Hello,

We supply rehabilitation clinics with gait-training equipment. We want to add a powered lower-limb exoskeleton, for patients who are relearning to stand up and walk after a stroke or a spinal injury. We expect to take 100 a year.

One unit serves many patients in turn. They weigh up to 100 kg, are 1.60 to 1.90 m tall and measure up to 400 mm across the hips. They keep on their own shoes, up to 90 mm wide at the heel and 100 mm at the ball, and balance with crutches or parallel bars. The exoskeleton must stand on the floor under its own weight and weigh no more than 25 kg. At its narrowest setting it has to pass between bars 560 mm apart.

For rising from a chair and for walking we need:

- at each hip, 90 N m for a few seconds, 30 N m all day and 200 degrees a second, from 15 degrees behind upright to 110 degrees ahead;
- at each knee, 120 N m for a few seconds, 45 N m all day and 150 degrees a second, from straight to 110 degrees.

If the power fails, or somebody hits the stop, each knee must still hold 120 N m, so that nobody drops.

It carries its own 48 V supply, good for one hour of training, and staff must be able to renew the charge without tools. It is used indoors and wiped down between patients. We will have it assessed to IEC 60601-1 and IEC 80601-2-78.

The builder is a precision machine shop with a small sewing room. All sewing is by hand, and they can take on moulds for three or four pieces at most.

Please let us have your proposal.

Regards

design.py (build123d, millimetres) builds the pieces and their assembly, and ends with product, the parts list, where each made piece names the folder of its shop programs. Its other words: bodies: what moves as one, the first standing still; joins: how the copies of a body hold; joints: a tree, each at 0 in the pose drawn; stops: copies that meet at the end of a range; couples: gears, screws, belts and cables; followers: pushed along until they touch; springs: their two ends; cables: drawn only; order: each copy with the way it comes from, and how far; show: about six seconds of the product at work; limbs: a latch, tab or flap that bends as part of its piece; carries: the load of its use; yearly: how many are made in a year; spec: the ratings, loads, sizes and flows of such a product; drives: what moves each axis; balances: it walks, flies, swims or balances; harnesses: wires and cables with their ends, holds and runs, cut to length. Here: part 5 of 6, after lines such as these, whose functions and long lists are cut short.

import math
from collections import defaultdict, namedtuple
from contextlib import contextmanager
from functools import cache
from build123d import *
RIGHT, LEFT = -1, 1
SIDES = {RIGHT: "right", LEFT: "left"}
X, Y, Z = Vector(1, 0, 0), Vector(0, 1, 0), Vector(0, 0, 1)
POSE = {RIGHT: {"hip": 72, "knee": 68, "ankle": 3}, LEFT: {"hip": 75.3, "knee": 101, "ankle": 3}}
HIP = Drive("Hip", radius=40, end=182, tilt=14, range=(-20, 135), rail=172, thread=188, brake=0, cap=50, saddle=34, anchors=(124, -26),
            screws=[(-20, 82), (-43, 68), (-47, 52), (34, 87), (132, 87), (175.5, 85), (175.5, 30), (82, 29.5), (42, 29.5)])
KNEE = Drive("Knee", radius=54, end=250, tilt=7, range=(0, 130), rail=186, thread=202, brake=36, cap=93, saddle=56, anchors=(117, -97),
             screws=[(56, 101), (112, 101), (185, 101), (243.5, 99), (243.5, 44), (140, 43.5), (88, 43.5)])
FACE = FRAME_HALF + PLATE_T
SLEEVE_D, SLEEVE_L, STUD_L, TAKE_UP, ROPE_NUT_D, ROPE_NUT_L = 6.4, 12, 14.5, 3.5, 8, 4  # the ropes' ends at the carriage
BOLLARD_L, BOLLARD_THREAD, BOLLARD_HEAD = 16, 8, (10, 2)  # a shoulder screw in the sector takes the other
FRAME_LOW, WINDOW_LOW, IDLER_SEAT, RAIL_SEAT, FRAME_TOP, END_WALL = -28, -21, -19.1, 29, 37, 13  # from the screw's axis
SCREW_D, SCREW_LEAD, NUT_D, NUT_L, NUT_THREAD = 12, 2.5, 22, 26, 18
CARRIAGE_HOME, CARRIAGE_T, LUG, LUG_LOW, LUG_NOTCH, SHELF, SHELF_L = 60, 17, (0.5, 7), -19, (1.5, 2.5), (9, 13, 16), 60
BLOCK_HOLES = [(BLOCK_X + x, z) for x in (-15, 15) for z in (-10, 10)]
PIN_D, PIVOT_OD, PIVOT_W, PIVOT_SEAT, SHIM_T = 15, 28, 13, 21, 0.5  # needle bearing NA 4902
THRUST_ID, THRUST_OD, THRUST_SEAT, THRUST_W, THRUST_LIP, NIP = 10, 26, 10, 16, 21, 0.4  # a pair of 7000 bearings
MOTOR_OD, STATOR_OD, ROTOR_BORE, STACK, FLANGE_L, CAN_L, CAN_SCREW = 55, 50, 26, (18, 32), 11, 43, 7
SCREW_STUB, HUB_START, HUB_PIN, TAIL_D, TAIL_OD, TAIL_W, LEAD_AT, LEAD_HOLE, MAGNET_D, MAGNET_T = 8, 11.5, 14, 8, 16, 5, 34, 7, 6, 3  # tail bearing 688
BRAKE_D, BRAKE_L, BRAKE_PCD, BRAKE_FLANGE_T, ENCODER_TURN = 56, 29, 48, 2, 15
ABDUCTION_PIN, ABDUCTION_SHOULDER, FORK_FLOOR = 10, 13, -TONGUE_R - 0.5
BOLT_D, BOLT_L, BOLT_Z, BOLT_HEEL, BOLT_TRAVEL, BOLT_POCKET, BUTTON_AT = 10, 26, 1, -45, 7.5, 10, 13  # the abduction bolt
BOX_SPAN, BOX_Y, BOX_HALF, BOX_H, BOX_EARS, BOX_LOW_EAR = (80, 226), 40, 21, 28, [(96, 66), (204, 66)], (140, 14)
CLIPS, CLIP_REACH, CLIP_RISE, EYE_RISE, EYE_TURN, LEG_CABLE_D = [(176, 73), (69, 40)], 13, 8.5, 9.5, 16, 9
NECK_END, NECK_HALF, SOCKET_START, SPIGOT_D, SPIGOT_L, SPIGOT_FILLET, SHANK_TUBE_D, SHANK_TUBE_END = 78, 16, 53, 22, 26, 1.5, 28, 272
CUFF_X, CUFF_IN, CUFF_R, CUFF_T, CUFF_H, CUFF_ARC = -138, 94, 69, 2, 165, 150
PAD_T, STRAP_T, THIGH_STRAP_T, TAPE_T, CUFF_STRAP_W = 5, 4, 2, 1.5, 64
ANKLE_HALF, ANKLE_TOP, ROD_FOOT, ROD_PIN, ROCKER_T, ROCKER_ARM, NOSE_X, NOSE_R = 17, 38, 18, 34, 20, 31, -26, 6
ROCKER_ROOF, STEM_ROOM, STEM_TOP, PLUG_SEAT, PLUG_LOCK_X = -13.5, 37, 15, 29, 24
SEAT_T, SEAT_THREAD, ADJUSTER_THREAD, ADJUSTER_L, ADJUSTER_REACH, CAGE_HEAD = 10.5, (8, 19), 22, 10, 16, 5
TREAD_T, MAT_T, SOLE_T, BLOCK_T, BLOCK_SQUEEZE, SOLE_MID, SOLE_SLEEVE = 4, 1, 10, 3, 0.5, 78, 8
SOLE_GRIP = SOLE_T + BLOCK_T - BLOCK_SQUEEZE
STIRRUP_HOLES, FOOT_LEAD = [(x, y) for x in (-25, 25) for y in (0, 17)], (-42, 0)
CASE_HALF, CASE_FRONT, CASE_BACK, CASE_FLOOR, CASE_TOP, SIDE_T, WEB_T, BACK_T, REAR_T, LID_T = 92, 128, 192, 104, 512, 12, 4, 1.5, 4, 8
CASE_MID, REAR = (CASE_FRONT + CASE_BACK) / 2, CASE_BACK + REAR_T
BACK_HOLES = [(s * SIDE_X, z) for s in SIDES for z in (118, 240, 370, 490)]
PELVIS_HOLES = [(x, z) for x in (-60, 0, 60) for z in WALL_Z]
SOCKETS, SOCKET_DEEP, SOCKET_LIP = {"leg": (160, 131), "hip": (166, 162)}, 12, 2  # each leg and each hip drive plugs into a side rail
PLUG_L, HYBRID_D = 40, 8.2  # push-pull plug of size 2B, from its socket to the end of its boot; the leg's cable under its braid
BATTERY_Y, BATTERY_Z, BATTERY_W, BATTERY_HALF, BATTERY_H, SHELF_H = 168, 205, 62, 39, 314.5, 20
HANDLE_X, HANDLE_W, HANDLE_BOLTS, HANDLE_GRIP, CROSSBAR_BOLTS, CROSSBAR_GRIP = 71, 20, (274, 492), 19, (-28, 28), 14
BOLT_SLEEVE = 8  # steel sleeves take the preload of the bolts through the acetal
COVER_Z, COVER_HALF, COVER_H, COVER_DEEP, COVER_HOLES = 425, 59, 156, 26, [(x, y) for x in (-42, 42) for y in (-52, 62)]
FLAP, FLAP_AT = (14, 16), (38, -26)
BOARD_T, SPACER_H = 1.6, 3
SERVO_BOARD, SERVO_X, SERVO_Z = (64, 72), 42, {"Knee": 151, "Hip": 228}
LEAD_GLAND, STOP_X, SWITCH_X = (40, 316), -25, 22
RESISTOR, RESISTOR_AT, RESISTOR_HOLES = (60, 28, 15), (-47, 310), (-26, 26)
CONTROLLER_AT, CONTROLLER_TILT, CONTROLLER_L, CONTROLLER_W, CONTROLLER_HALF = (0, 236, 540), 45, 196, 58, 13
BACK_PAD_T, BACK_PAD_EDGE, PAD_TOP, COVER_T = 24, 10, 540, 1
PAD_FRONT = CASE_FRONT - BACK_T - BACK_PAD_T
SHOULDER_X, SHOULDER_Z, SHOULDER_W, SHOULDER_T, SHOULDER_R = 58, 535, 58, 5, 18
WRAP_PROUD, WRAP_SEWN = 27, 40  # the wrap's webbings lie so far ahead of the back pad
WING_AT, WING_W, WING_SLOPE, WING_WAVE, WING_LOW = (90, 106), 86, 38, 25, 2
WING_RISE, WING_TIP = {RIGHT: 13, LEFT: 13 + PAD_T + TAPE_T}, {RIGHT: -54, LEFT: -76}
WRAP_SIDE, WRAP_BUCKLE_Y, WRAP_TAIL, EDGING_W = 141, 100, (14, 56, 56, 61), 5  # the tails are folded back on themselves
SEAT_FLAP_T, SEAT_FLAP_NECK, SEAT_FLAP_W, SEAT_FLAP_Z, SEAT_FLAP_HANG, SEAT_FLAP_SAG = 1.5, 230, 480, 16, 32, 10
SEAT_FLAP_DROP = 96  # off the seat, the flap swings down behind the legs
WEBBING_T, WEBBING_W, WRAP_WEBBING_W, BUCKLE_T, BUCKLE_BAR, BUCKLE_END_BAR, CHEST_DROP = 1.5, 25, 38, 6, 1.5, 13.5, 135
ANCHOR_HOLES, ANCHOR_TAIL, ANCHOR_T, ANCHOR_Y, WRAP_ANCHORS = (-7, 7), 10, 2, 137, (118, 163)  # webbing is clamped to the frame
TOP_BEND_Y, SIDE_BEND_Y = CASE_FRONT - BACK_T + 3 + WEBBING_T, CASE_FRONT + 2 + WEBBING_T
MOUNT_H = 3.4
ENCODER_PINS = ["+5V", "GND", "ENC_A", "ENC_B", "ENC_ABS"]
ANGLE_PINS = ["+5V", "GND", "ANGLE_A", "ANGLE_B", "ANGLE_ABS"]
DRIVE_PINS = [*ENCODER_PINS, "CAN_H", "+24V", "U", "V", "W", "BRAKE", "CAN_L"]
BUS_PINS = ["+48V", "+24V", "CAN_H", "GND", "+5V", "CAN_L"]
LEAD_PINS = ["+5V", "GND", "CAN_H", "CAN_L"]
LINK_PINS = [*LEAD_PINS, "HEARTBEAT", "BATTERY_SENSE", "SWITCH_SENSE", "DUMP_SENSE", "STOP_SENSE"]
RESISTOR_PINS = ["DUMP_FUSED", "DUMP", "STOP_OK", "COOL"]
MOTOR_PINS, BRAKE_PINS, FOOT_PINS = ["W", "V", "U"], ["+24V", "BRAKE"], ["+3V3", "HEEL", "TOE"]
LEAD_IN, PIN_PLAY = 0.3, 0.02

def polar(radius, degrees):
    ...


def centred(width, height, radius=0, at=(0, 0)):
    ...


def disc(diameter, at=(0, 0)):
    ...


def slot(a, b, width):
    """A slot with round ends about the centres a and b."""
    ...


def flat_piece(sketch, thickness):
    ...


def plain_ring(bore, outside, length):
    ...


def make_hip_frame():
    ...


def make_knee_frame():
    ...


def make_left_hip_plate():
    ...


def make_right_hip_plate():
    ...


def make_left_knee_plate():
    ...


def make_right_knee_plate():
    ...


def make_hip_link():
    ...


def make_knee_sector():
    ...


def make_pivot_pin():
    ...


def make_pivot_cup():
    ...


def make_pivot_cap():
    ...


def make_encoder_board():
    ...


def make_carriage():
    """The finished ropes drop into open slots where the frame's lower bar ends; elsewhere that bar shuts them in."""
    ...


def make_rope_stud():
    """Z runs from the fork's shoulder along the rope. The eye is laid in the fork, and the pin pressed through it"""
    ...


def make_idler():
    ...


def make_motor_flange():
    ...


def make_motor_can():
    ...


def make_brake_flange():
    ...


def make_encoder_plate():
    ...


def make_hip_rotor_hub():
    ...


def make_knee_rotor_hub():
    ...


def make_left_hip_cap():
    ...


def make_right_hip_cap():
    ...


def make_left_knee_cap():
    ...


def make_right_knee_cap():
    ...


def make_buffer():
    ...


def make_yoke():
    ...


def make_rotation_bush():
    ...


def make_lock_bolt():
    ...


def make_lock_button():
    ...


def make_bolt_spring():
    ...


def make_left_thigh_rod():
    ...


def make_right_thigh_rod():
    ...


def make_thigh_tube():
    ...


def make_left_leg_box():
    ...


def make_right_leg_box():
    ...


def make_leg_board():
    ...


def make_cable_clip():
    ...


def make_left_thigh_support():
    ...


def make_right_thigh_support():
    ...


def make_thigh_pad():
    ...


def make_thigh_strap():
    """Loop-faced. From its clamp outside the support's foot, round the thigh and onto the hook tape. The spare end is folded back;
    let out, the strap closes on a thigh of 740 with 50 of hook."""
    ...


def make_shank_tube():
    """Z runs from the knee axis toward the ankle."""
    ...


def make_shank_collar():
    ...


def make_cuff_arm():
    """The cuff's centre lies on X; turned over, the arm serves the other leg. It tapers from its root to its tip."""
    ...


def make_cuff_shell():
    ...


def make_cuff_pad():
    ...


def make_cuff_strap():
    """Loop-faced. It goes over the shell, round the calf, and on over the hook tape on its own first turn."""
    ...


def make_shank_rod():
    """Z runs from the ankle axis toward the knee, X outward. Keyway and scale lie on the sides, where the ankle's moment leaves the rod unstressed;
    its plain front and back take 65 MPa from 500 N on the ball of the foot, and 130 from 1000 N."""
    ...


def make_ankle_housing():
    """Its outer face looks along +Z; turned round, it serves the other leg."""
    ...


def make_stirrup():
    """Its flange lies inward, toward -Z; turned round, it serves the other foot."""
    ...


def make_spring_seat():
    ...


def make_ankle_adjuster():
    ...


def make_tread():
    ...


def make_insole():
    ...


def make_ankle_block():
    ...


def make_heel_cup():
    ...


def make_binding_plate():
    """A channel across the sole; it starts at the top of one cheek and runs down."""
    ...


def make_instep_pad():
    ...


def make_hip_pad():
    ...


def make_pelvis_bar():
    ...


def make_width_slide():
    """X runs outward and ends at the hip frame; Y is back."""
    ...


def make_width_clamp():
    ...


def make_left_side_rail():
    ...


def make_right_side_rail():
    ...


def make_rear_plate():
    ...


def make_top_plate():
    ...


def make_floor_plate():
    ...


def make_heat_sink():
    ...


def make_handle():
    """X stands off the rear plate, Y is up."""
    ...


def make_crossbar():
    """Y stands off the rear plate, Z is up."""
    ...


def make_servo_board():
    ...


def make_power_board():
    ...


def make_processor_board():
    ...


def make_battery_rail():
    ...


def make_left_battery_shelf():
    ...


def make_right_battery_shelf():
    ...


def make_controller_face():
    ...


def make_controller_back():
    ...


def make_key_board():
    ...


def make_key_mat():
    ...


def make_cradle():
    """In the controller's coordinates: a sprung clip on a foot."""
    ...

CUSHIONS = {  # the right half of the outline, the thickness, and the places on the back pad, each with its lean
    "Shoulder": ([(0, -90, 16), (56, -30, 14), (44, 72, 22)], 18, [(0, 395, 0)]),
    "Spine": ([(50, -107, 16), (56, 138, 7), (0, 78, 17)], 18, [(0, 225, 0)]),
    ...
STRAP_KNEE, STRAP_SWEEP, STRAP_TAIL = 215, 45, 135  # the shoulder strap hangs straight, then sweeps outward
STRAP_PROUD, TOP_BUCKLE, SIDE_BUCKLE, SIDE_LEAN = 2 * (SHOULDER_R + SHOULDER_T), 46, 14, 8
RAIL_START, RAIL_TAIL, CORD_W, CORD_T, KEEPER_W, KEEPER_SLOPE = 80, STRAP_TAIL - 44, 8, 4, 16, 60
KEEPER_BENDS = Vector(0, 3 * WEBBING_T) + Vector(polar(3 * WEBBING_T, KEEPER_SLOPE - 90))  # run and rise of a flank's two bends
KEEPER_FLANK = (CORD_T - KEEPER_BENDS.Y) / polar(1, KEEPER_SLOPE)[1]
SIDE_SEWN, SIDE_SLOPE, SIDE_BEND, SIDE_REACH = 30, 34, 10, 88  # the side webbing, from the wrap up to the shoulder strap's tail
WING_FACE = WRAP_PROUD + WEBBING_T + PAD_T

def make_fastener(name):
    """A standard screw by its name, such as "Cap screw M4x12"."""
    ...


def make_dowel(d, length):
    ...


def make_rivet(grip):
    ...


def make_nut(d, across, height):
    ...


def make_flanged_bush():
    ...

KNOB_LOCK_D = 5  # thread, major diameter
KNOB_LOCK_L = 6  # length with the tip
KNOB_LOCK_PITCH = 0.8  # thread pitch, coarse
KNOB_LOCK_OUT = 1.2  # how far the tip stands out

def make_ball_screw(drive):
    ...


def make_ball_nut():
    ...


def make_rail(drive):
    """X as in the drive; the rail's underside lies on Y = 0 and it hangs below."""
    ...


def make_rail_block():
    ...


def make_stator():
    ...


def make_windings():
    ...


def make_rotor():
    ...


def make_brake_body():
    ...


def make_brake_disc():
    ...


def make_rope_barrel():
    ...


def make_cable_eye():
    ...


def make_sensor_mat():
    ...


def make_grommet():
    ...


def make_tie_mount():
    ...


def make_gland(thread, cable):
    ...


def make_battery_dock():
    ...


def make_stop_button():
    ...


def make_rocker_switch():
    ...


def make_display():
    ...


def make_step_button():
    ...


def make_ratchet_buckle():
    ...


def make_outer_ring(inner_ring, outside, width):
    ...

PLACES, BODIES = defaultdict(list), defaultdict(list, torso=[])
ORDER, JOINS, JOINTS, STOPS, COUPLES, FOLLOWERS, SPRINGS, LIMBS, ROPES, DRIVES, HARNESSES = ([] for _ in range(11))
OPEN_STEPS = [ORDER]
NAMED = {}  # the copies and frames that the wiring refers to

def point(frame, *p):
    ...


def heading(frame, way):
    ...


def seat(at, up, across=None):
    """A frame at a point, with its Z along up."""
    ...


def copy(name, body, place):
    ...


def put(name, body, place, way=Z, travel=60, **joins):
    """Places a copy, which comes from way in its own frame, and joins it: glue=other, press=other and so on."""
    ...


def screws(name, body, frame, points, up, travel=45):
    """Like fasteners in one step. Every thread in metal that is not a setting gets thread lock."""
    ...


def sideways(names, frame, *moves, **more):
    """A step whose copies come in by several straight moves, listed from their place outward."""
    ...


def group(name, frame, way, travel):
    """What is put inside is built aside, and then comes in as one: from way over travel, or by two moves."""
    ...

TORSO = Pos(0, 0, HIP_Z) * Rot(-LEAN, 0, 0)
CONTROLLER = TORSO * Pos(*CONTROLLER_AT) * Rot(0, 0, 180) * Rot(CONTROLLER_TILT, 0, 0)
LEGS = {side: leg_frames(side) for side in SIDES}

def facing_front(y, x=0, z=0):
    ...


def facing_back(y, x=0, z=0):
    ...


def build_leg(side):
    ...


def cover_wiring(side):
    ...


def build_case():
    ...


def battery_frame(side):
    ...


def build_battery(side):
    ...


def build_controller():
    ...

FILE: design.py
def build_textiles(plate):
    """The pad only cushions. Shoulder straps and wrap hang on webbings; gives the places where these are clamped to the frame."""
    def reeved(name, place, **joins):
        new = copy(name, "torso", place)
        OPEN_STEPS[-1].append({"put": [new], "in_place": "threaded"})
        JOINS.extend([new, other, kind] for kind, other in joins.items())
        return new

    front = facing_front(PAD_FRONT)
    foam = put("Back foam", "torso", facing_front(CASE_FRONT - BACK_T), glue=plate)  # self-adhesive hook tape, which holds no more than the pad's own weight
    back = put("Back cover", "torso", facing_front(CASE_FRONT - BACK_T), glue=foam)
    for name, (_, _, places) in CUSHIONS.items():  # each cover is sewn on all round, and so shuts its foam in
        for x, z, lean in places:
            put(f"{name} foam", "torso", front * Pos(x, z) * Rot(0, 0, lean))
            put(f"{name} cover", "torso", front * Pos(x, z) * Rot(0, 0, lean), sew=back)
    hem = front * Pos(0, SEAT_FLAP_Z) * Rot(0, 0, -90)
    LIMBS.append({"name": "seat flap", "of": put("Seat flap", "torso", hem, sew=back), "box": [[SEAT_FLAP_HANG, -SEAT_FLAP_W, -1], [SEAT_FLAP_W] * 3],
                  "at": point(hem, SEAT_FLAP_HANG, 0, SEAT_FLAP_T / 2), "axis": heading(hem, Y), "range": [0, SEAT_FLAP_DROP]})
    anchors, chest, wings = [], [], {}
    for side, leg in SIDES.items():
        root = front * Pos(side * WING_AT[0], WING_AT[1], WING_FACE) * Rot(0, 0, 90 + side * (90 + WING_SLOPE))
        wings[side] = put(f"{leg.title()} trunk wrap", "torso", root * Pos(0, 0, -PAD_T))
        put(f"{leg.title()} wrap binding", "torso", root, sew=wings[side])
        if side == RIGHT:
            put("Wrap hook tape", "torso", front * Pos(0, 0, WING_FACE + WING_RISE[side]), sew=wings[side])
    for side, leg in SIDES.items():
        put("D ring", "torso", front * Pos(side * 24, WING_LOW + 56, WING_FACE + WING_RISE[LEFT]), sew=wings[LEFT])
        for z in WRAP_ANCHORS:
            buckle = put("Wrap buckle", "torso", TORSO * seat((side * WRAP_SIDE, WRAP_BUCKLE_Y, z), X * side, -Y))
            reeved("Wrap anchor", TORSO * seat((side * CASE_HALF, SIDE_BEND_Y, z), X * side, -Y), sew=buckle)
            reeved("Wrap webbing", TORSO * seat((side * (WRAP_SIDE - 4 - WRAP_SEWN), PAD_FRONT - WRAP_PROUD, z), -Y, X * side), sew=wings[side])
            anchors.append((TORSO * seat((side * CASE_HALF, ANCHOR_Y, z), X * side, -Y), "M4x12"))
        strap = put(f"{leg.title()} shoulder strap", "torso", front * Pos(side * SHOULDER_X, SHOULDER_Z - 50) * Rot(0, 0, 90), sew=back)
        hanging = front * Pos(side * SHOULDER_X, SHOULDER_Z, STRAP_PROUD) * Rot(0, 0, -90)
        _, rail = (put(name, "torso", hanging if side == LEFT else hanging * Pos(0, 0, thickness) * Rot(180, 0, 0), Z * side, sew=strap) for name, thickness in (("Strap binding", COVER_T), ("Strap rail", CORD_T)))
        for end in (Pos(RAIL_START + KEEPER_W / 2, 0), Pos(STRAP_KNEE, 0) * Rot(0, 0, side * STRAP_SWEEP) * Pos(RAIL_TAIL - KEEPER_W / 2, 0)):
            put("Rail keeper", "torso", hanging * end * Rot(0, 0, 90) * Pos(-CORD_W / 2 - KEEPER_BENDS.X - polar(KEEPER_FLANK, KEEPER_SLOPE)[0], 0), sew=strap)
        buckle = put("Ladder buckle", "torso", hanging * Pos(TOP_BUCKLE, 0) * Rot(0, 0, 180), sew=strap)
        reeved("Top webbing", TORSO * seat((side * SHOULDER_X, TOP_BEND_Y, CASE_TOP + LID_T), Z, -Y))
        anchors.append((TORSO * seat((side * SHOULDER_X, ANCHOR_Y, CASE_TOP + LID_T), Z, -Y), "M4x10"))
        tail = hanging * Pos(STRAP_KNEE, 0) * Rot(0, 0, side * STRAP_SWEEP) * Pos(STRAP_TAIL - 22, 0) * Rot(0, 0, -side * (STRAP_SWEEP + SIDE_LEAN))
        buckle = put("Ladder buckle", "torso", tail * Pos(SIDE_BUCKLE, 0), sew=strap)
        reeved("Side webbing", tail * Pos(SIDE_REACH, 0, WING_FACE - STRAP_PROUD) * Rot(0, 0, 180), sew=wings[side])
        slider = put("Chest slider", "torso", hanging * Pos(CHEST_DROP, 0), clamp=rail)
        chest.append(put("Chest strap", "torso", front * Pos(0, SHOULDER_Z - CHEST_DROP, STRAP_PROUD + BUCKLE_T) * Rot(0, 0, 90 - side * 90), sew=slider))
    buckle = put("Chest buckle", "torso", front * Pos(0, SHOULDER_Z - CHEST_DROP, STRAP_PROUD), Y)
    JOINS.extend([buckle, half, "sew"] for half in chest)
    return anchors


def build_robot():
    build_case()
    for side in SIDES:
        build_leg(side)
    for side in SIDES:
        cover_wiring(side)
    build_controller()
    cover = facing_back(REAR, 0, COVER_Z)
    lid = put("Rear cover", "torso", cover)
    put("Port flap", "torso", cover * Pos(*FLAP_AT, COVER_DEEP - 2), press=lid)
    screws("Cap screw M3x20", "torso", cover, [(*p, 16.5) for p in COVER_HOLES], Z)
    front = facing_front(CASE_FRONT)
    plate = copy("Back plate", "torso", front)
    sideways([plate], front, Z * 4, Y * 560)
    screws("Button screw M4x8", "torso", front, [(*p, BACK_T) for p in BACK_HOLES], Z)
    screws("Button screw M5x12", "torso", front, [(*p, BACK_T) for p in PELVIS_HOLES], Z)
    with group("textiles", TORSO, Vector(0, -0.1, 1).normalized(), 700):
        anchors = build_textiles(plate)
    for anchor, size in anchors:
        put("Webbing clamp", "torso", anchor * Pos(0, 0, WEBBING_T), Z, 70)
        screws(f"Button screw {size}", "torso", anchor, [(0, y, WEBBING_T + ANCHOR_T) for y in ANCHOR_HOLES], Z, 20)
    for side in SIDES:
        build_battery(side)


build_robot()

# ---------------------------------------------------------------- wiring

WIRES = {  # net: AWG, colour, amps
    "+48V": (18, "red", 5.2), "+24V": (26, "orange", 0.4), "BRAKE": (26, "brown", 0.4), "+5V": (26, "red", 0.2), "+3V3": (28, "red", 0.01), "GND": (26, "black", 0.2),
    "U": (20, "red", 4.9), "V": (20, "black", 4.9), "W": (20, "white", 4.9), "CAN_H": (26, "yellow", 0.05), "CAN_L": (26, "green", 0.05),
    **{f"{source}_{signal}": (28, colour, 0.01) for source in ("ENC", "ANGLE") for signal, colour in (("A", "blue"), ("B", "violet"), ("ABS", "grey"))},
    **{net: (28, colour, 0.01) for net, colour in (("HEEL", "white"), ("TOE", "blue"), ("HEARTBEAT", "white"), ("BATTERY_SENSE", "blue"),
                                                      ("SWITCH_SENSE", "violet"), ("DUMP_SENSE", "grey"), ("STOP_SENSE", "orange"))},
}
CORES = {"U": "red 0.5 mm2", "V": "black 0.5 mm2", "W": "white 0.5 mm2", "+24V": "orange", "BRAKE": "violet",  # the phases have an inner screen; the signals follow in their twisted pairs
         "ENC_A": "white", "GND": "brown", "CAN_L": "green", "CAN_H": "yellow", "ENC_B": "grey", "+5V": "pink", "ENC_ABS": "blue"}
BUS_CONTACT = 6.5  # amps of a Micro-Fit contact for AWG18, in a housing of six
HIP_PINS = [*MOTOR_PINS, *ENCODER_PINS, *ANGLE_PINS]  # of a hip's socket; a leg's has those of the servo board


def wires(start, start_pins, end, end_pins, first=1):
    """Wires for the nets that two connectors share, from the start's pin first on. The thick ones have thin PTFE, to fit the crimp housings."""
    return [[net, f"{start}.{k}", f"{end}.{end_pins.index(net) + 1}", f"AWG{gauge} {colour} {'PTFE' if gauge <= 20 else 'silicone'}", amps]
            for k, net in enumerate(start_pins, first) if net in end_pins for gauge, colour, amps in [WIRES[net]]]


def screened(kind, d, nets, start, start_pins, end, end_pins, first=1):
    """A cable whose screen ends in the shell of the plug at its start."""
    return {"kind": f"{kind} screened robot cable", "d": d, "from": start, "to": end,
            "cores": [[net, str(start_pins.index(net) + first), str(end_pins.index(net) + 1), colour, WIRES[net][2]] for net, colour in CORES.items() if net in nets]}


def as_angle(conductors, joined="ENC_{0}>ANGLE_{0}"):
    """On a joint, an encoder board's outputs go by the names of the angle's inputs."""
    return [[joined.format(net[4:]) if net.startswith("ENC_") else net, *rest] for net, *rest in conductors]


def socket(board, ref, **more):
    return {"board": board, "ref": ref, "keyed": "a label", **more}


def leads(owner, frame, at, out, row, by="lead", **more):
    return {"on": owner, "by": by, "at": point(frame, *at), "out": heading(frame, out), "row": heading(frame, row), **more}


def hold(frame, at, along, **how):
    return {**how, "at": point(frame, *at), "along": heading(frame, along)}


def tied(mount, bundle, aside=0):
    owner, place = NAMED[mount]
    return hold(place, (0, aside, MOUNT_H + bundle / 2), X, tie=owner)


def panel_leads(name):
    """A panel socket's leads, inside the case."""
    return leads(*NAMED[f"{name} socket"], (0, 0, -SOCKET_DEEP), -Z, X, pitch=0.8)


def panel_plug(name, poles):
    return leads(*NAMED[f"{name} socket"], (0, 0, SOCKET_LIP + PLUG_L), Z, X, by=f"push-pull {poles}", drawn=NAMED[f"{name} plug"], keyed="its own key and side")


def phase_leads(name):
    """They are threaded through the grommet as the stator is bonded in."""
    return leads(NAMED[f"{name} windings"], NAMED[f"{name} motor"], (0, -23.4, LEAD_AT), -Y, X, pitch=1.5)


def through(frame, *places):
    return [point(frame, *p) for p in places]


def covered(cover, *via, **more):
    return {"via": list(via), "cover": cover, **more}


def stations(count, places):
    """Frames at even steps along a curve through places."""
    return Edge.make_spline([Vector(p) for p in places]).locations([k / count for k in range(count + 1)], frame_method=FrameMethod.CORRECTED)


def coil(frame, radius, turns, *places):
    """Points of a lead that is coiled round a curve."""
    return [point(frame * station, *polar(radius, 45 * k)) for k, station in enumerate(stations(8 * turns, places))][3:-3]


def harness(name, after, ends, holds, runs, conductors, cables=()):
    HARNESSES.append({"name": name.capitalize(), "after": after, "ends": ends, "holds": holds, "runs": runs, "wires": conductors, "cables": list(cables)})

def wire_knee(side):
    """Motor, encoder, brake and angle sensor reach the leg board through the side plates' windows."""
    leg, thigh = SIDES[side], LEGS[side]["thigh"]
    motor, board, after = NAMED[f"{leg} knee motor"], NAMED[f"{leg} leg board"], NAMED[f"{leg} knee mount"][0]

    def on_thigh(*places):
        return through(thigh, *[(x, y, side * z) for x, y, z in places])

    units = {  # the far end, the board's socket and its nets, the lane under the motor and its start, two lengths, the way into the box
        "motor": (phase_leads(f"{leg} knee"), "J2", MOTOR_PINS, 0, 26, (50, 65), [(222, 56, 3), (215, 51, 16), (212, 43, 25)]),
        "encoder": (socket(NAMED[f"{leg} knee encoder"], "J1"), "J3", ENCODER_PINS, 5.5, 73, (106, 98), [(214, 55, 7), (204, 53, 17), (196, 47, 37), (180, BOX_Y + side * 7, 38)]),
        "brake": (leads(NAMED[f"{leg} knee brake"], motor, (*polar(BRAKE_D / 2, side * 7 - 90), CAN_L + 16.4), -Y, X, pitch=1.3), "J4", BRAKE_PINS, -5.5, 48, (72, 112), [(214, 51, -2), (206, 48, 16), (202, 40, 36), (180, BOX_Y - side * 5, 38)]),
    }
    for name, (end, ref, pins, lane, start, lengths, way) in units.items():
        tape = hold(motor, (-side * lane, FRAME_LOW - 2.2, -9), Z, by="tape", on=NAMED[f"{leg} knee frame"])
        duct = through(motor, (-side * lane, -32, start), (-side * lane, -32, 6))
        harness(f"{leg} knee {name}", after, {name: end, "board": socket(board, ref, fitted_in_place=name == "motor")}, {"frame": tape},
                [[name, lengths[0], *duct, "frame", lengths[1], *on_thigh(*way), "board"]], wires(name, pins, "board", pins))
    way = on_thigh((84, 42, -22), (95, 46, -12), (95, 47, 16), (98, 53, 27), (116, 48, 38), (134, BOX_Y + side * 6, 38))
    harness(f"{leg} knee angle", after, {"sensor": socket(NAMED[f"{leg} knee sensor"], "J1"), "board": socket(board, "J5")}, {"plate": tied(f"{leg} angle mount", 3.4)},
            [covered("braid", "sensor", 42, "plate", 148, *way, "board")], as_angle(wires("sensor", ENCODER_PINS, "board", ENCODER_PINS)))


def wire_leg(side):
    """The leg cable is one hybrid cable, whose jacket and screens the plug's collet grips. Finished and tested beforehand, it is clamped in the yoke's eye;
    standing at the widest hip, it needs 350 so far.
    Beyond, it slides through the thigh's guide, and its arch is its store of length: the longest thigh takes 230, the smallest arch 260.
    The sole's lead hangs in curls behind the shank, to follow its length."""
    leg, frames = SIDES[side], LEGS[side]
    board, after = NAMED[f"{leg} leg board"], NAMED[f"{leg} leg done"]

    def on(name, *places):
        return through(frames[name], *[(x, y, side * z) for x, y, z in places])

    clip = hold(frames["thigh"], (*CLIPS[1], side * (FACE + CLIP_RISE)), X, by=NAMED[f"{leg} clip"])
    eye = hold(NAMED[f"{leg} eye"][1], (0, 0, EYE_RISE), X, by=NAMED[f"{leg} eye"][0])
    hip = through(TORSO, (side * 162, 148, 130), (side * 172, 90, 108), (side * 176, 20, 62))
    arch = on("thigh", (258, 52, 29), *[(CLIPS[0][0] + x, CLIPS[0][1], FACE + CLIP_RISE) for x in (12, 0, -12)], (110, 98, 30), (50, 128, 34), (-6, 112, 36), (-12, 66, 34), (20, 44, 29))
    inside, plug = panel_leads(f"{leg} leg"), panel_plug(f"{leg} leg", len(DRIVE_PINS))
    harness(f"{leg} leg socket", NAMED["case done"], {"socket": inside, "servo": socket(NAMED[f"{leg} knee servo"], "J2")}, {},
            [["socket", 60, point(TORSO, side * 56, 150, 127), "servo"]], wires("socket", DRIVE_PINS, "servo", DRIVE_PINS))
    harness(f"{leg} leg", after, {"plug": plug, "board": socket(board, "J1")}, {"eye": eye, "clip": clip},
            [covered("braid", "plug", 410, *hip, "eye", 520, *arch, "clip"), ["clip", 31, "board"]], [],
            [screened("12x0.14 twisted-pair hybrid", HYBRID_D, DRIVE_PINS, "plug", DRIVE_PINS, "board", DRIVE_PINS)])
    ties = {name: hold(frames["shank"], (x, 0, side * (SHANK_TUBE_D / 2 + 1.5)), X, tie=NAMED[f"{leg} shank tube"]) for name, x in (("top", -92), ("shank", -166))}
    curls = coil(frames["shank"], 7.5, 4, (-184, -16, side * 17), (-244, -20, side * 17))
    mat = leads(NAMED[f"{leg} mat"], frames["sole"], (*FOOT_LEAD, TREAD_T + MAT_T), Z, X, pitch=1)
    harness(f"{leg} sole", after, {"board": socket(board, "J6"), "mat": mat}, {"knee": tied(f"{leg} knee mount", 3), **ties, "ankle": tied(f"{leg} ankle mount", 3)},
            [covered("braid", "board", 98, *on("thigh", (132, BOX_Y - side * 6, 38), (112, 29, 35), (94, 26, 24), (81, BOX_Y - 13, 21.5)), "knee", 162, *on("thigh", (14, 2, 32)), "top",
                     79, *on("shank", (CUFF_X, 0, 22)), "shank"),
             covered("braid", "shank", 335, *curls, *on("shank", (-265, -12, 20), (-300, -5, 20)), "ankle"),
             covered("braid", "ankle", 134, *on("ankle", (-20, -20, 24), (-52, -39, 6)), "mat")], wires("board", FOOT_PINS, "mat", FOOT_PINS))


def wire_hip(side):
    """One plug serves a hip drive: the motor's own leads, and a screened cable for each encoder; so the harness is made up on the drive, and its housings go on last.
    The screens are crimped to the plug's shell, and jackets and wires are potted in its boot. The loops to it take up the hip width."""
    leg = SIDES[side]
    motor, servo, x, angle_pin = NAMED[f"{leg} hip motor"], NAMED[f"{leg} hip servo"], side * SERVO_X, len(HIP_PINS) - len(ANGLE_PINS) + 1
    inside, plug = panel_leads(f"{leg} hip"), panel_plug(f"{leg} hip", 14)
    harness(f"{leg} hip socket", NAMED["case done"], {"socket": inside, "drive": socket(servo, "J2"), "angle": socket(servo, "J3")},
            {"fork": hold(TORSO, (side * 60, 154, 170), Vector(-side, -0.6, 1).normalized())},
            [["socket", 27, "fork", 60, point(TORSO, x, 146, 190), "drive"], ["fork", 100, point(TORSO, x - 18, 146, 208), "angle"]],
            wires("socket", HIP_PINS[:angle_pin - 1], "drive", DRIVE_PINS) + wires("socket", ANGLE_PINS, "angle", ANGLE_PINS, angle_pin))
    ends = {"plug": {**plug, "fitted_in_place": True}, "motor": phase_leads(f"{leg} hip"), "encoder": socket(NAMED[f"{leg} hip encoder"], "J1", fitted_in_place=True),
            "sensor": socket(NAMED[f"{leg} hip sensor"], "J1", fitted_in_place=True), "jacket": hold(motor, (0, -FRAME_TOP - MOUNT_H - 3, 0), Z, by="strip", body=f"{leg} hip drive")}
    holds = {"can": hold(motor, (0, -31, 24), Z, by="tape", on=NAMED[f"{leg} hip can"]), "frame": tied(f"{leg} motor mount", 6), "plate": tied(f"{leg} hip mount", 3.6),
             "fork": hold(TORSO, (side * (CASE_HALF + SOCKET_LIP + PLUG_L + 10), *SOCKETS["hip"]), X)}
    loop = through(TORSO, (side * 180, 184, 162), (side * 212, 186, 135), (side * 212, 152, 113))
    angle = screened("5x0.08", 3.6, ENCODER_PINS, "plug", ENCODER_PINS, "sensor", ENCODER_PINS, angle_pin)
    harness(f"{leg} hip drive", NAMED[f"{leg} leg done"], ends, holds,
            [covered("braid", "plug", 10, "fork", 190, *loop, "frame"), ["frame", 8, "jacket", 29, "can"], ["motor", 14, "can"], ["encoder", 36, point(motor, 0, -35, 39), "can"],
             ["sensor", 86, "plate", 240, *through(TORSO, (side * 178, 116, 95), (side * 182, 165, 112), (side * 180, 184, 148)), "fork"]],
            wires("motor", MOTOR_PINS, "plug", HIP_PINS) + wires("jacket", ENCODER_PINS, "encoder", ENCODER_PINS),
            [screened("5x0.08", 3.6, ENCODER_PINS, "plug", HIP_PINS, "jacket", ENCODER_PINS), {**angle, "cores": as_angle(angle["cores"], "ANGLE_{0}>ENC_{0}")}])


def wire_case():
    power, after, top = "Power board-1", NAMED["case done"], CASE_TOP + LID_T
    for side, leg in SIDES.items():
        ref, wall = "J1" if side == RIGHT else "J2", battery_frame(side)
        harness(f"{leg} battery", after, {"dock": leads(NAMED[f"{leg} dock"], wall, (0, 0, -SHELF_H / 2), -X, Y, pitch=3.5), "board": socket(power, ref, fitted_in_place=True)},
                {"low": tied(f"{leg} rail mount 1", 5.8), "high": tied(f"{leg} rail mount 2", 5.8)},
                [["dock", 84, point(TORSO, side * 76, 160, 212), "low", 60, "high", 100, point(TORSO, side * 66, 140, 378), "board"]],
                [["GND", "dock.1", "board.1", "AWG16 black silicone", 9], [f"PACK_{ref}", "dock.2", "board.2", "AWG16 red silicone", 9]])
        for name, ref, holds, way in (("hip", "J5" if side == RIGHT else "J8", {}, [125, *through(TORSO, (side * 44, 148, 325), (side * 44, 146, 285))]),
                                      ("knee", "J6" if side == RIGHT else "J7", {"plate": tied(f"{leg} bus mount", 4.6), "middle": tied("middle mount", 4.6, -2.5 * side)},
                                       [75, point(TORSO, side * 11, 158, 336), "plate", 49, "middle", 122 + 10 * side, point(TORSO, side * 10 + 6, 146, 212)])):
            supply, *rest = wires("board", BUS_PINS, "servo", BUS_PINS)
            conductors = [[f"OUT_{ref}>+48V", *supply[1:]]] + [[*wire[:3], "AWG18 black PTFE", 5.7] if wire[0] == "GND" else wire for wire in rest]
            harness(f"{leg} {name} bus", after, {"board": socket(power, ref, amps=BUS_CONTACT), "servo": socket(NAMED[f"{leg} {name} servo"], "J1", amps=BUS_CONTACT)}, holds, [covered("twisted", "board", *way, "servo")], conductors)
    for name, x, drop, ref, nets, size in (("Stop button", STOP_X, 28, "J4", ("+24V_RAW", "STOP_OK"), "AWG24 yellow"), ("Power switch", SWITCH_X, 14, "J3", ("LOGIC_FUSED", "LOGIC"), "AWG22 red")):
        harness(name, after, {"switch": leads(f"{name}-1", TORSO, (x, CASE_MID - 4, top - drop), -Z, X, by="solder", pitch=7), "board": socket(power, ref)}, {},
                [["switch", 115 - drop, point(TORSO, x, 154, 440), "board"]], [[net, f"switch.{k}", f"board.{k}", f"{size} silicone", 0.6] for k, net in enumerate(nets, 1)])
    harness("Braking resistor", after, {"resistor": leads("Braking resistor-1", facing_front(CASE_BACK, *RESISTOR_AT), (16, 0, RESISTOR[2]), Z, Y, pitch=3), "board": socket(power, "J11")}, {},
            [covered("twisted", "resistor", 130, *through(TORSO, (-30, 152, 330), (-20, 146, 372)), "board")],
            [[net, f"resistor.{k}", f"board.{k}", *(("AWG18 white PTFE", 2.7) if "DUMP" in net else ("AWG22 yellow PTFE", 0.03))] for k, net in enumerate(RESISTOR_PINS, 1)])
    harness("Service socket", after, {"socket": panel_leads("service"), "board": socket(power, "J12")}, {},
            [covered("twisted", "socket", 105, point(TORSO, -44, 160, 445), "board")], wires("socket", LEAD_PINS, "board", LEAD_PINS))
    harness("Processor link", after, {"board": socket(power, "J9"), "processor": socket("Processor board-1", "J1")}, {},
            [covered("twisted", "board", 100, *through(TORSO, (0, 168, 436), (0, 178, 466), (0, REAR - 2, 472)), "processor")], wires("board", LINK_PINS, "processor", LINK_PINS))
    hanging = coil(TORSO, 8, 32, (44, 240, 314), (62, 268, 312), (118, 270, 345), (156, 252, 440), (174, 240, 505), (170, 236, 533))
    HARNESSES.append({"name": "Controller lead", "after": "@hand controller",
                      "ends": {"board": socket(power, "J10", fitted_in_place=True), "keys": socket("Key board-1", "J1", after="Key mat-1")},
                      "holds": {"gland": hold(TORSO, (LEAD_GLAND[0], REAR + 13, LEAD_GLAND[1]), Y, by=NAMED["lead gland"]), "neck": hold(CONTROLLER, (-CONTROLLER_L / 2 - 4, 0, 0), X, by="glue", on="Controller back-1")},
                      "runs": [["board", 90, point(TORSO, 54, 164, 334), "gland"], covered("sleeve", "gland", 0, *hanging, point(CONTROLLER, -CONTROLLER_L / 2 - 50, 0, 0), "neck", dressed=True), ["neck", 23, "keys"]],
                      "wires": wires("board", LEAD_PINS, "keys", LEAD_PINS)})


def wire_robot():
    wire_case()
    for side in SIDES:
        wire_knee(side)
        wire_hip(side)
        wire_leg(side)


wire_robot()


# ---------------------------------------------------------------- pieces

def thread(male, d, pitch, start, end):
    return {"male": male, "d": d, "pitch": pitch, "from": list(start), "to": list(end)}


def axial_thread(male, d, pitch, start, end):
    return thread(male, d, pitch, (0, 0, start), (0, 0, end))


BLACK, GRAPHITE, CLOTH = "#26272a anodised aluminium", "#34363a plastic", "#2c2c30 fabric"
MADE = [  # material, finish, pieces
    ("aluminium 7075-T6", BLACK, ["Hip frame", "Knee frame", "Left hip plate", "Right hip plate", "Left knee plate", "Right knee plate", "Hip link", "Knee sector", "Pivot cup",
                                  "Carriage", "Yoke", "Left thigh rod", "Right thigh rod", "Thigh tube", "Shank tube", "Shank collar", "Cuff arm", "Shank rod", "Ankle housing",
                                  "Stirrup", "Left sole", "Right sole", "Pelvis bar", "Width slide", "Width clamp", "Left thigh support", "Right thigh support"]),
    ("aluminium 6061-T6", BLACK, ["Motor flange", "Motor can", "Encoder plate", "Hip panel", "Knee panel", "Left side rail", "Right side rail", "Top plate", "Floor plate", "Back plate", "Rear plate",
                                  "Battery latch", "Sector lid"]),
    ("aluminium 7075-T6", "anodised aluminium", ["Hip rotor hub", "Knee rotor hub"]),
    ("aluminium 7075-T6", BLACK, ["Ankle adjuster"]),
    ("aluminium 6063-T6", BLACK, ["Heat sink", "Battery rail"]),
    ("aluminium 5052-H32", BLACK, ["Binding plate", "Cuff shell"]),
    ("stainless steel 303", "stainless steel", ["Pivot pin", "Lock button", "Idler", "Wide idler", "Knee roller", "Rope nut"]),
    ("stainless steel 420", "stainless steel", ["Lock bolt", "Brake flange", "Rope stud"]),
    ("phosphor bronze", "bronze", ["Rotation bush", "Spring seat"]),
    ("spring steel", "steel", ["Bolt spring"]),
    ("acetal (POM)", "black plastic", ["Handle", "Crossbar", "Thrust washer"]),
    ("PA12", GRAPHITE, ["Left hip cap", "Right hip cap", "Left knee cap", "Right knee cap", "Left inner knee cap", "Right inner knee cap", "Pivot cap", "Left leg box", "Right leg box", "Cable clip", "Cable guide", "Heel cup", "Rear cover",
                        "Left battery shelf", "Right battery shelf", "Controller face", "Controller back", "Cradle"]),
    ("PC-ABS V0", "#4a4d52 plastic", ["Battery front", "Battery back"]),
    ("stainless steel 304", "stainless steel", ["Webbing clamp"]),
    ("silicone", "grey rubber", ["Key mat"]),
    ("rubber NBR", "black rubber", ["Buffer", "Tread", "Insole", "Ankle block", "Port flap"]),
    ("foam", "dark grey foam", ["Back foam", "Spine foam", "Lumbar foam", "Sacral foam", "Thigh foam", "Cuff foam"]),
    ("fabric", CLOTH, ["Back cover", "Spine cover", "Lumbar cover", "Sacral cover", "Thigh pad", "Thigh strap", "Thigh hook tape", "Cuff pad", "Hip pad", "Chest strap", "Side webbing", "Left trunk wrap", "Right trunk wrap", "Seat flap",
                       "Cuff hook tape", "Wrap hook tape", "Top webbing", "Wrap webbing", "Wrap anchor", "Left wrap binding", "Strap binding", "Rail keeper"]),
    ("fabric", "#45464d fabric", ["Left shoulder strap", "Right shoulder strap", "Cuff strap", "Instep pad"]),
    ("fabric", "#c8283c fabric", ["Strap rail"]),
    ("FR4", "green", ["Encoder board", "Leg board", "Servo board", "Power board", "Processor board", "Key board"]),
    ("PA12", GRAPHITE, ["Motor lid", "Left knee cover", "Right knee cover", "Sector shroud"]),
    ("foam", "dark grey foam", ["Shoulder foam", "Bolster foam"]),
    ("fabric", CLOTH, ["Shoulder cover", "Bolster cover", "Right wrap binding"]),
]
PIECES = {name: {"folder": name.lower().replace(" ", "_"), "material": material, "finish": finish} for material, finish, names in MADE for name in names}
PIECES["Lock button"]["threads"] = [axial_thread(True, 3, 0.5, -5, -1.1)]
PIECES["Rope stud"]["threads"] = [axial_thread(True, 5, 0.8, -STUD_L, -4)]
PIECES["Rope nut"]["threads"] = [axial_thread(False, 5, 0.8, 0, ROPE_NUT_L)]
PIECES["Spring seat"]["threads"] = [axial_thread(False, 5, 0.8, *SEAT_THREAD)]
PIECES["Lock bolt"]["threads"] = [thread(False, 3, 0.5, (BOLT_D / 2, 0, BUTTON_AT), (-BOLT_D / 2, 0, BUTTON_AT))]
PIECES["Ankle adjuster"]["threads"] = [axial_thread(True, ADJUSTER_THREAD, 1.5, 0, ADJUSTER_L)]
PIECES["Ankle housing"]["threads"] = [thread(False, ADJUSTER_THREAD, 1.5, (PLUG_SEAT, s * ROCKER_ARM, 0), (PLUG_SEAT - ADJUSTER_REACH, s * ROCKER_ARM, 0)) for s in SIDES]


def unit(name, material, finish, grams, *threads):
    return {"bought": name, "material": material, "finish": finish, "grams": grams, **({"threads": list(threads)} if threads else {})}


STANDARDS = {"Cap": "ISO4762", "Button": "ISO7380", "Sunk": "ISO10642", "Set": "ISO4026", "Tapping": "TAPPING", "Dowel": "ISO2338"}
PIECES.update({name: {"bought": f"{STANDARDS[name.split()[0]]} {name.split()[-1]}", "finish": "blackened steel"} for name in PLACES if name.split()[0] in STANDARDS})
PIECES.update({name: {"bought": f"RIVET {name.split()[-1]}"} for name in PLACES if name.startswith("Rivet")})
# The hardened pins are f7, as their bushes ask, and are set in their H7 holes with retaining compound
PIECES.update({f"Hardened pin {d}x{length}": unit(f"hardened and ground straight pin {d} f7 x {length}, steel", "bearing steel", "ground steel", round(0.00616 * d * d * length, 1))
               for d, length in ((10, 32), (12, 35), (15, 32))})
MOTOR = "brushless frameless servo motor kit, stator 50, stack 14, 48 V 170 W, wound for 4560 rpm, 0.42 N m, peak 1.2 N m, with flying leads"
BRAKE = "spring-applied brake 1 N m, 24 V, bore 8, 56 x 29"
THRUST = "angular contact ball bearing pair 7000, back to back, sealed, 10 x 26 x 16, thrust 3.1 kN"
PIVOT = "needle roller bearing NA 4902, 15 x 28 x 13, greased, static load 13.6 kN"
STOP_BUTTON = "emergency stop button 16 mm, 30 mm head, twist release, 1 NC, 24 V 3 A"
KNOB_LOCK = "set screw with brass tip M5 x 6, socket 2.5"
DETENT = "spring plunger M5 x 12 with a 3 mm ball, 18 N"
PIECES.update({
    "Stator": unit(MOTOR, "laminated silicon steel", "steel", 69),
    "Windings": unit(MOTOR, "copper, potted", "copper", 43),
    "Rotor": unit(MOTOR, "steel ring with neodymium magnets", "nickel", 49),
    "Brake body": unit(BRAKE, "mild steel S235", "zinc steel", 305),
    "Brake disc": unit(BRAKE, "steel hub, aluminium disc with linings", "black linings", 22),
    "Thrust bearing inner": unit(THRUST, "bearing steel", "steel", 12),
    "Thrust bearing outer": unit(THRUST, "bearing steel", "steel", 26),
    "Pivot bearing inner": unit(PIVOT, "bearing steel", "steel", 13),
    "Pivot bearing outer": unit(PIVOT, "bearing steel", "steel", 21),
    "Tail bearing inner": {"bought": "BEARING 688"},
    "Tail bearing outer": {"bought": "BEARING 688"},
    "Needle bearing": unit("drawn cup needle bearing HK 1210, 12 x 16 x 10, greased, static load 6.2 kN", "bearing steel", "steel", 4.6),
    "Locknut": {"bought": "ISO4035 M10x1"},
    "Nut M6": {"bought": "ISO4032 M6", "finish": "blackened steel"},
    "Washer M6": {"bought": "ISO7089 M6", "finish": "stainless steel"},
    "Wave washer": unit("wave spring washer 5.3 x 11, free height 1.2, 15 N at 0.5", "spring steel", "steel", 0.1),
    "Magnet": unit("encoder magnet 6 x 3, neodymium N42H, diametrically magnetised", "neodymium", "nickel", 0.6),
    "Key": unit("parallel key 2 x 2 x 6, DIN 6885 A", "steel C45", "steel", 0.2),
    "Shim": unit("shim ring 15 x 21 x 0.5, steel, DIN 988", "steel", "steel", 0.7),
    "Spacer": unit("self-adhesive round spacer M3 x 3, bore 3.2, outside 6, nylon", "PA6", "white plastic", 0.1),
    "Handle sleeve": unit("spacer sleeve 6.2 x 8 x 19, steel", "steel", "zinc steel", 3),
    "Crossbar sleeve": unit("spacer sleeve 6.2 x 8 x 14, steel", "steel", "zinc steel", 2.2),
    "Sole sleeve": unit("spacer sleeve 6.2 x 8 x 12.5, steel", "steel", "zinc steel", 2),
    "Shoulder screw": unit("shoulder screw 5 x 6, M4, 12.9", "alloy steel 12.9", "blackened steel", 3.4, axial_thread(True, 4, 0.7, -2, -8)),
    "Ankle bush": unit("flanged composite bush 15 x 17 x 9, flange 23", "steel strip with bronze and PTFE", "tin-plated steel", 4.6),
    "Abduction bush": unit("wrapped composite bush 10 x 12 x 10", "steel strip with bronze and PTFE", "tin-plated steel", 2.5),
    "Rope barrel": unit("crowned barrel nipple 12 x 23, swaged on two 3.2 mm 7 x 19 steel ropes, holds 8.9 kN each", "stainless steel 304", "stainless steel", 16),
    "Return bollard": unit("low head shoulder screw 6 x 16, M5, 12.9", "alloy steel 12.9", "blackened steel", 5.8, axial_thread(True, 5, 0.8, -BOLLARD_L, -BOLLARD_L - BOLLARD_THREAD)),
    "Flanged pin": unit("hardened and ground hinge pin 12 g6 x 21.5, flange 16 x 1.5", "bearing steel", "ground steel", 21.4),
    "Tapped pin": unit("hardened and ground pin 12 g6 x 24, with an M6 thread for the puller", "bearing steel", "ground steel", 19.5),
    "Rope sleeve": unit("swaged stop terminal 6.4 x 12 for 3.2 mm 7 x 19 steel rope, holds 8.9 kN", "stainless steel 304", "stainless steel", 2.3),
    "Cable eye": unit("rubber-lined split cable clamp ring 9, stud M4", "stainless steel 304", "blackened steel", 5, axial_thread(True, 4, 0.7, 0, -6)),
    **{name: unit("ball lock pin 5 x 32 with push button, hardened stainless, double shear 24 kN", "stainless steel 17-4PH", "stainless steel", 11) for name in ("Lock pin", "Stance pin")},
    "Signal gland": unit("cable gland M12 x 1.5, nylon, closed on 3.5 mm", "PA6", "black plastic", 4, axial_thread(True, 12, 1.5, 0, -6)),
    "Grommet": unit("rubber sleeve grommet for an 8 mm hole, 10 long, bore 5.6", "rubber NBR", "black rubber", 0.5),
    "Lead grommet": unit("thin rubber grommet for a 7 mm hole, bore 6", "silicone", "black rubber", 0.1),
    "Bend guard": unit("ribbed cable bend guard 31 long, bore 4.4", "rubber NBR", "black rubber", 2),
    "Tie mount": unit("self-adhesive cable tie mount 12.5 x 12.5, nylon", "PA6", "black plastic", 0.4),
    "Gap pad": unit("thermal gap pad 46 x 20 x 3, self-adhesive", "filled acrylic elastomer", "grey rubber", 7),
    "Cell pack": unit("lithium-ion battery 13S2P 18650, 48 V 6 Ah, with protection board, 12 A time-lag fuse, thermistor and blade socket", "lithium-ion cells", "#3a6fb0 plastic", 1380),
    "Battery dock": unit("keyed blade battery connector, 2 poles, 60 V 30 A, with leads", "PA6-GF30", "black plastic", 16),
    "Stop button": unit(STOP_BUTTON, "PA6", "red plastic", 16, axial_thread(True, 16, 1, -9.5, -0.5)),
    "Stop button nut": unit(STOP_BUTTON, "PA6", "grey plastic", 1.5, axial_thread(False, 16, 1, 0, 4)),
    "Power switch": unit("snap-in on-off switch with solder tags, 60 V 3 A", "PA6", "black plastic", 4),
    "Display": unit("graphic LCD module 192 x 64 dots, 94 x 35, SPI, 3.3 V", "glass", "#b4c8a8 plastic", 32),
    "Step button": unit("tact switch 12 x 12 with round cap", "PA6", "yellow plastic", 2),
    "Sensor mat": unit("force-sensing sole mat, heel and toe zones, 3.3 V, with lead", "PET", "#7a1f28 plastic", 30),
    "Ladder buckle": unit("ladder-lock buckle 25 mm, acetal", "acetal (POM)", "black plastic", 6),
    "Wrap buckle": unit("ladder-lock buckle 38 mm, acetal, holds 1.5 kN", "acetal (POM)", "black plastic", 9),
    "Ratchet buckle": unit("ratchet buckle for a 22 mm binding strap", "PA6", "dark grey plastic", 22),
    "Ladder strap": unit("moulded toothed ladder strap 22 mm, for a ratchet buckle", "PA6", "black plastic", 11),
    "Chest buckle": unit("side-release buckle 15 mm, acetal", "acetal (POM)", "black plastic", 5),
    "Chest slider": unit("sternum strap slider clip for an 8 mm cord, acetal", "acetal (POM)", "black plastic", 2),
    "D ring": unit("D ring 25 mm, acetal", "acetal (POM)", "black plastic", 1),
    "Ankle spring": unit("compression die spring ISO 10243 heavy, 20 x 10, free length 32, 168 N/mm", "spring steel", "red paint", 30),
    "Cage screw": unit("socket head cap screw M5 x 35, ISO 4762, 12.9, with a polyamide locking patch, DIN 267-28", "alloy steel 12.9", "blackened steel", 6.2, axial_thread(True, 5, 0.8, -13, -35)),
    "Cuff screw": unit("countersunk Torx screw M4 x 10, DIN 965, 8.8", "steel 8.8", "blackened steel", 1.1, axial_thread(True, 4, 0.7, -2.2, -10)),
    "Knob lock screw": unit(KNOB_LOCK, "steel, 45H", "blackened steel", 0.47, axial_thread(True, KNOB_LOCK_D, KNOB_LOCK_PITCH, KNOB_LOCK_OUT, KNOB_LOCK_L)),
    "Knob lock tip": unit(KNOB_LOCK, "brass", "brass", 0.088),
    "Sole screw": unit("flanged button head screw M6 x 20, ISO 7380-2, 10.9", "alloy steel 10.9", "blackened steel", 5.7, axial_thread(True, 6, 1, 0, -20)),
    "Detent body": unit(DETENT, "stainless steel 303", "stainless steel", 1, axial_thread(True, 5, 0.8, -0.2, -12.2)),
    "Detent ball": unit(DETENT, "bearing steel", "steel", 0.1),
    "Leg socket": unit("screened push-pull panel socket, 12 poles, M16 x 1, with leads", "nickel-plated brass", "nickel", 12, axial_thread(True, 16, 1, 0, -8)),
    "Hip socket": unit("screened push-pull panel socket, 14 poles, M16 x 1, with leads", "nickel-plated brass", "nickel", 12, axial_thread(True, 16, 1, 0, -8)),
    "Leg plug": unit("screened push-pull cable plug, size 2B, 12 poles, collet 8.2 with screen cone and boot", "nickel-plated brass", "black chrome", 24),
    "Hip plug": unit("screened push-pull cable plug, size 2B, 14 poles, with screen ferrule and potting boot", "nickel-plated brass", "black chrome", 24),
    "Service socket": unit("push-pull panel socket, 4 poles, M16 x 1, with leads", "nickel-plated brass", "nickel", 12, axial_thread(True, 16, 1, 0, -8)),
    "Braking resistor": unit("aluminium-housed wirewound braking resistor 6.8 ohm 50 W, 500 W for 2 s, with a thermal switch that opens at 120 C, and leads", "aluminium and ceramic", "anodised aluminium", 45),
})
for drive in (HIP, KNEE):
    screw_name = f"ball screw and nut 12 x 2.5, thread {drive.thread} long, nose M18 x 1, 4 kN"
    rail_name = f"profile rail and carriage miniature 12, extra long, {drive.rail} long, 5.8 kN, static pitch moment 70 N m, yaw 59 N m"
    PIECES.update({
        f"{drive.name} ball screw": unit(screw_name, "bearing steel", "bright steel", round(0.8 * drive.thread + 11), axial_thread(True, SCREW_D, SCREW_LEAD, -THRUST_SEAT - drive.thread, -THRUST_SEAT),
                                         axial_thread(True, THRUST_ID, 1, THRUST_W - THRUST_SEAT - 1, HUB_START)),
        f"{drive.name} ball nut": unit(screw_name, "bearing steel", "grey steel", 60, axial_thread(False, SCREW_D, SCREW_LEAD, 1 - NUT_L, 10), axial_thread(True, NUT_THREAD, 1, 0, 10)),
        f"{drive.name} rail": unit(rail_name, "bearing steel", "ground steel", round(0.65 * drive.rail)),
        f"{drive.name} rail block": unit(rail_name, "bearing steel", "ground steel", 70, *[thread(False, 3, 0.5, (x, SHELF[2], z), (x, SHELF[2] + 3.5, z)) for x, z in BLOCK_HOLES]),
    })


def copies(name, piece=None):
    piece = piece or make_fastener(name)
    return [place * piece for place in PLACES[name]]


def stance(seconds, right, left, flap=SEAT_FLAP_DROP):
    legs = {f"{SIDES[side]} {name}": angle - POSE[side][name] for side, angles in ((RIGHT, right), (LEFT, left)) for name, angle in zip(("hip", "knee"), angles)}
    return {"move": {**legs, "seat flap": flap}, "seconds": seconds}


if __name__ == "__main__":
    assembly = Compound(children=[
        *copies("Pelvis bar", make_pelvis_bar()),  # Pelvis bar
        *copies("Dowel 6x14", make_dowel(6, 14)),  # Dowel 6x14
        *copies("Width slide", make_width_slide()),  # Width slide
        *copies("Width clamp", make_width_clamp()),  # Width clamp
        *copies("Cap screw M6x16"),  # Cap screw M6x16
        *copies("Right side rail", make_right_side_rail()),  # Right side rail
        *copies("Cap screw M6x30"),  # Cap screw M6x30
        *copies("Battery rail", make_battery_rail()),  # Battery rail
        *copies("Sunk screw M4x10"),  # Sunk screw M4x10
        *copies("Right battery shelf", make_right_battery_shelf()),  # Right battery shelf
        *copies("Battery dock", make_battery_dock()),  # Battery dock
        *copies("Tapping screw 2.9x13"),  # Tapping screw 2.9x13
        *copies("Tie mount", make_tie_mount()),  # Tie mount
        *copies("Signal gland", make_gland(12, 3.5)),  # Signal gland
        *copies("Left side rail", make_left_side_rail()),  # Left side rail
        *copies("Left battery shelf", make_left_battery_shelf()),  # Left battery shelf
        *copies("Floor plate", make_floor_plate()),  # Floor plate
        *copies("Sunk screw M4x20"),  # Sunk screw M4x20
        *copies("Top plate", make_top_plate()),  # Top plate
        *copies("Stop button", make_stop_button()),  # Stop button
        *copies("Stop button nut", plain_ring(16, 20, 4)),  # Stop button nut
        *copies("Power switch", make_rocker_switch()),  # Power switch
        *copies("Sunk screw M4x16"),  # Sunk screw M4x16
        *copies("Rear plate", make_rear_plate()),  # Rear plate
        *copies("Heat sink", make_heat_sink()),  # Heat sink
        *copies("Button screw M4x8"),  # Button screw M4x8
        *copies("Crossbar", make_crossbar()),  # Crossbar
        *copies("Handle", make_handle()),  # Handle
        *copies("Gap pad", flat_piece(centred(46, 20), SPACER_H)),  # Gap pad
        *copies("Servo board", make_servo_board()),  # Servo board
        *copies("Spacer", plain_ring(3.2, 6, SPACER_H)),  # Spacer
        *copies("Cap screw M3x8"),  # Cap screw M3x8
        *copies("Power board", make_power_board()),  # Power board
        *copies("Processor board", make_processor_board()),  # Processor board
        *copies("Button screw M4x12"),  # Button screw M4x12
        *copies("Hip frame", make_hip_frame()),  # Hip frame
        *copies("Carriage", make_carriage()),  # Carriage
        *copies("Hip rail", make_rail(HIP)),  # Hip rail
        *copies("Hip rail block", make_rail_block()),  # Hip rail block
        *copies("Cap screw M3x6"),  # Cap screw M3x6
        *copies("Rope stud", make_rope_stud()),  # Rope stud
        *copies("Hip ball nut", make_ball_nut()),  # Hip ball nut
        *copies("Buffer", make_buffer()),  # Buffer
        *copies("Idler", make_idler()),  # Idler
        *copies("Hip ball screw", make_ball_screw(HIP)),  # Hip ball screw
        *copies("Thrust bearing inner", plain_ring(THRUST_ID, 15, THRUST_W)),  # Thrust bearing inner
        *copies("Thrust bearing outer", make_outer_ring(15, THRUST_OD, THRUST_W)),  # Thrust bearing outer
        *copies("Locknut", make_nut(THRUST_ID, 16, 5)),  # Locknut
        *copies("Motor flange", make_motor_flange()),  # Motor flange
        *copies("Cap screw M4x12"),  # Cap screw M4x12
        *copies("Hip rotor hub", make_hip_rotor_hub()),  # Hip rotor hub
        *copies("Rotor", make_rotor()),  # Rotor
        *copies("Magnet", flat_piece(disc(MAGNET_D), MAGNET_T)),  # Magnet
        *copies("Motor can", make_motor_can()),  # Motor can
        *copies("Stator", make_stator()),  # Stator
        *copies("Windings", make_windings()),  # Windings
        *copies("Sunk screw M3x6"),  # Sunk screw M3x6
        *copies("Encoder board", make_encoder_board()),  # Encoder board
        *copies("Cap screw M3x5"),  # Cap screw M3x5
        *copies("Hip link", make_hip_link()),  # Hip link
        *copies("Pivot pin", make_pivot_pin()),  # Pivot pin
        *copies("Rope barrel", make_rope_barrel()),  # Rope barrel
        *copies("Shim", plain_ring(PIN_D + 0.1, 21, SHIM_T)),  # Shim
        *copies("Right hip plate", make_right_hip_plate()),  # Right hip plate
        *copies("Sunk screw M4x12"),  # Sunk screw M4x12
        *copies("Pivot cup", make_pivot_cup()),  # Pivot cup
        *copies("Pivot bearing inner", plain_ring(PIN_D, 20, PIVOT_W)),  # Pivot bearing inner
        *copies("Pivot bearing outer", make_outer_ring(20, PIVOT_OD, PIVOT_W)),  # Pivot bearing outer
        *copies("Sunk screw M3x8"),  # Sunk screw M3x8
        *copies("Left hip plate", make_left_hip_plate()),  # Left hip plate
        *copies("Abduction bush", plain_ring(ABDUCTION_PIN + 0.04, ABDUCTION_PIN + 2, 10)),  # Abduction bush
        *copies("Yoke", make_yoke()),  # Yoke
        *copies("Lock bolt", make_lock_bolt()),  # Lock bolt
        *copies("Lock button", make_lock_button()),  # Lock button
        *copies("Bolt spring", make_bolt_spring()),  # Bolt spring
        *copies("Rotation bush", make_rotation_bush()),  # Rotation bush
        *copies("Right thigh rod", make_right_thigh_rod()),  # Right thigh rod
        *copies("Cable eye", make_cable_eye()),  # Cable eye
        *copies("Right thigh support", make_right_thigh_support()),  # Right thigh support
        *copies("Button screw M5x12"),  # Button screw M5x12
        *copies("Thigh pad", make_thigh_pad()),  # Thigh pad
        *copies("Thigh strap", make_thigh_strap()),  # Thigh strap
        *copies("Knee frame", make_knee_frame()),  # Knee frame
        *copies("Knee rail", make_rail(KNEE)),  # Knee rail
        *copies("Knee rail block", make_rail_block()),  # Knee rail block
        *copies("Knee ball nut", make_ball_nut()),  # Knee ball nut
        *copies("Knee ball screw", make_ball_screw(KNEE)),  # Knee ball screw
        *copies("Knee rotor hub", make_knee_rotor_hub()),  # Knee rotor hub
        *copies("Key", flat_piece(slot((-2, 0), (2, 0), 2), 2)),  # Key
        *copies("Brake flange", make_brake_flange()),  # Brake flange
        *copies("Brake body", make_brake_body()),  # Brake body
        *copies("Brake disc", make_brake_disc()),  # Brake disc
        *copies("Encoder plate", make_encoder_plate()),  # Encoder plate
        *copies("Sunk screw M3x40"),  # Sunk screw M3x40
        *copies("Knee sector", make_knee_sector()),  # Knee sector
        *copies("Left knee plate", make_left_knee_plate()),  # Left knee plate
        *copies("Right knee plate", make_right_knee_plate()),  # Right knee plate
        *copies("Thigh tube", make_thigh_tube()),  # Thigh tube
        *copies("Cap screw M6x25"),  # Cap screw M6x25
        *copies("Leg board", make_leg_board()),  # Leg board
        *copies("Cable clip", make_cable_clip()),  # Cable clip
        *copies("Button screw M3x6"),  # Button screw M3x6
        *copies("Pivot cap", make_pivot_cap()),  # Pivot cap

        *copies("Cap screw M3x12"),  # Cap screw M3x12
        *copies("Right knee cap", make_right_knee_cap()),  # Right knee cap
        *copies("Left knee cap", make_left_knee_cap()),  # Left knee cap
        *copies("Shank tube", make_shank_tube()),  # Shank tube
        *copies("Cuff arm", make_cuff_arm()),  # Cuff arm
        *copies("Cuff shell", make_cuff_shell()),  # Cuff shell
        *copies("Button screw M4x10"),  # Button screw M4x10
        *copies("Cuff pad", make_cuff_pad()),  # Cuff pad
        *copies("Cuff strap", make_cuff_strap()),  # Cuff strap
        *copies("Cap screw M5x20"),  # Cap screw M5x20
        *copies("Shank collar", make_shank_collar()),  # Shank collar
        *copies("Ankle housing", make_ankle_housing()),  # Ankle housing
        *copies("Stirrup", make_stirrup()),  # Stirrup
        *copies("Ankle bush", make_flanged_bush()),  # Ankle bush
        *copies("Ankle block", make_ankle_block()),  # Ankle block
        *copies("Handle sleeve", plain_ring(6.2, BOLT_SLEEVE, HANDLE_GRIP)),  # Handle sleeve
        *copies("Crossbar sleeve", plain_ring(6.2, BOLT_SLEEVE, CROSSBAR_GRIP)),  # Crossbar sleeve
        *copies("Sole sleeve", plain_ring(6.2, SOLE_SLEEVE, SOLE_GRIP)),  # Sole sleeve
        *copies("Sensor mat", make_sensor_mat()),  # Sensor mat
        *copies("Grommet", make_grommet()),  # Grommet
        *copies("Tread", make_tread()),  # Tread
        *copies("Insole", make_insole()),  # Insole
        *copies("Heel cup", make_heel_cup()),  # Heel cup
        *copies("Binding plate", make_binding_plate()),  # Binding plate
        *copies("Instep pad", make_instep_pad()),  # Instep pad
        *copies("Rivet 4x7", make_rivet(7)),  # Rivet 4x7
        *copies("Ratchet buckle", make_ratchet_buckle()),  # Ratchet buckle
        *copies("Hardened pin 10x32", make_dowel(10 - PIN_PLAY, 32)),  # Hardened pin 10x32
        *copies("Spring seat", make_spring_seat()),  # Spring seat
        *copies("Ankle adjuster", make_ankle_adjuster()),  # Ankle adjuster
        *copies("Shank rod", make_shank_rod()),  # Shank rod
        *copies("Dowel 6x32", make_dowel(6, 32)),  # Dowel 6x32
        *copies("Set screw M6x8"),  # Set screw M6x8
        *copies("Left thigh rod", make_left_thigh_rod()),  # Left thigh rod
        *copies("Left thigh support", make_left_thigh_support()),  # Left thigh support
        *copies("Hip pad", make_hip_pad()),  # Hip pad
        *copies("Left hip cap", make_left_hip_cap()),  # Left hip cap
        *copies("Right hip cap", make_right_hip_cap()),  # Right hip cap
        *copies("Right leg box", make_right_leg_box()),  # Right leg box
        *copies("Left leg box", make_left_leg_box()),  # Left leg box
        *copies("Cradle", make_cradle()),  # Cradle
        *copies("Controller back", make_controller_back()),  # Controller back
        *copies("Key board", make_key_board()),  # Key board
        *copies("Display", make_display()),  # Display
        *copies("Step button", make_step_button()),  # Step button
        *copies("Key mat", make_key_mat()),  # Key mat
        *copies("Controller face", make_controller_face()),  # Controller face
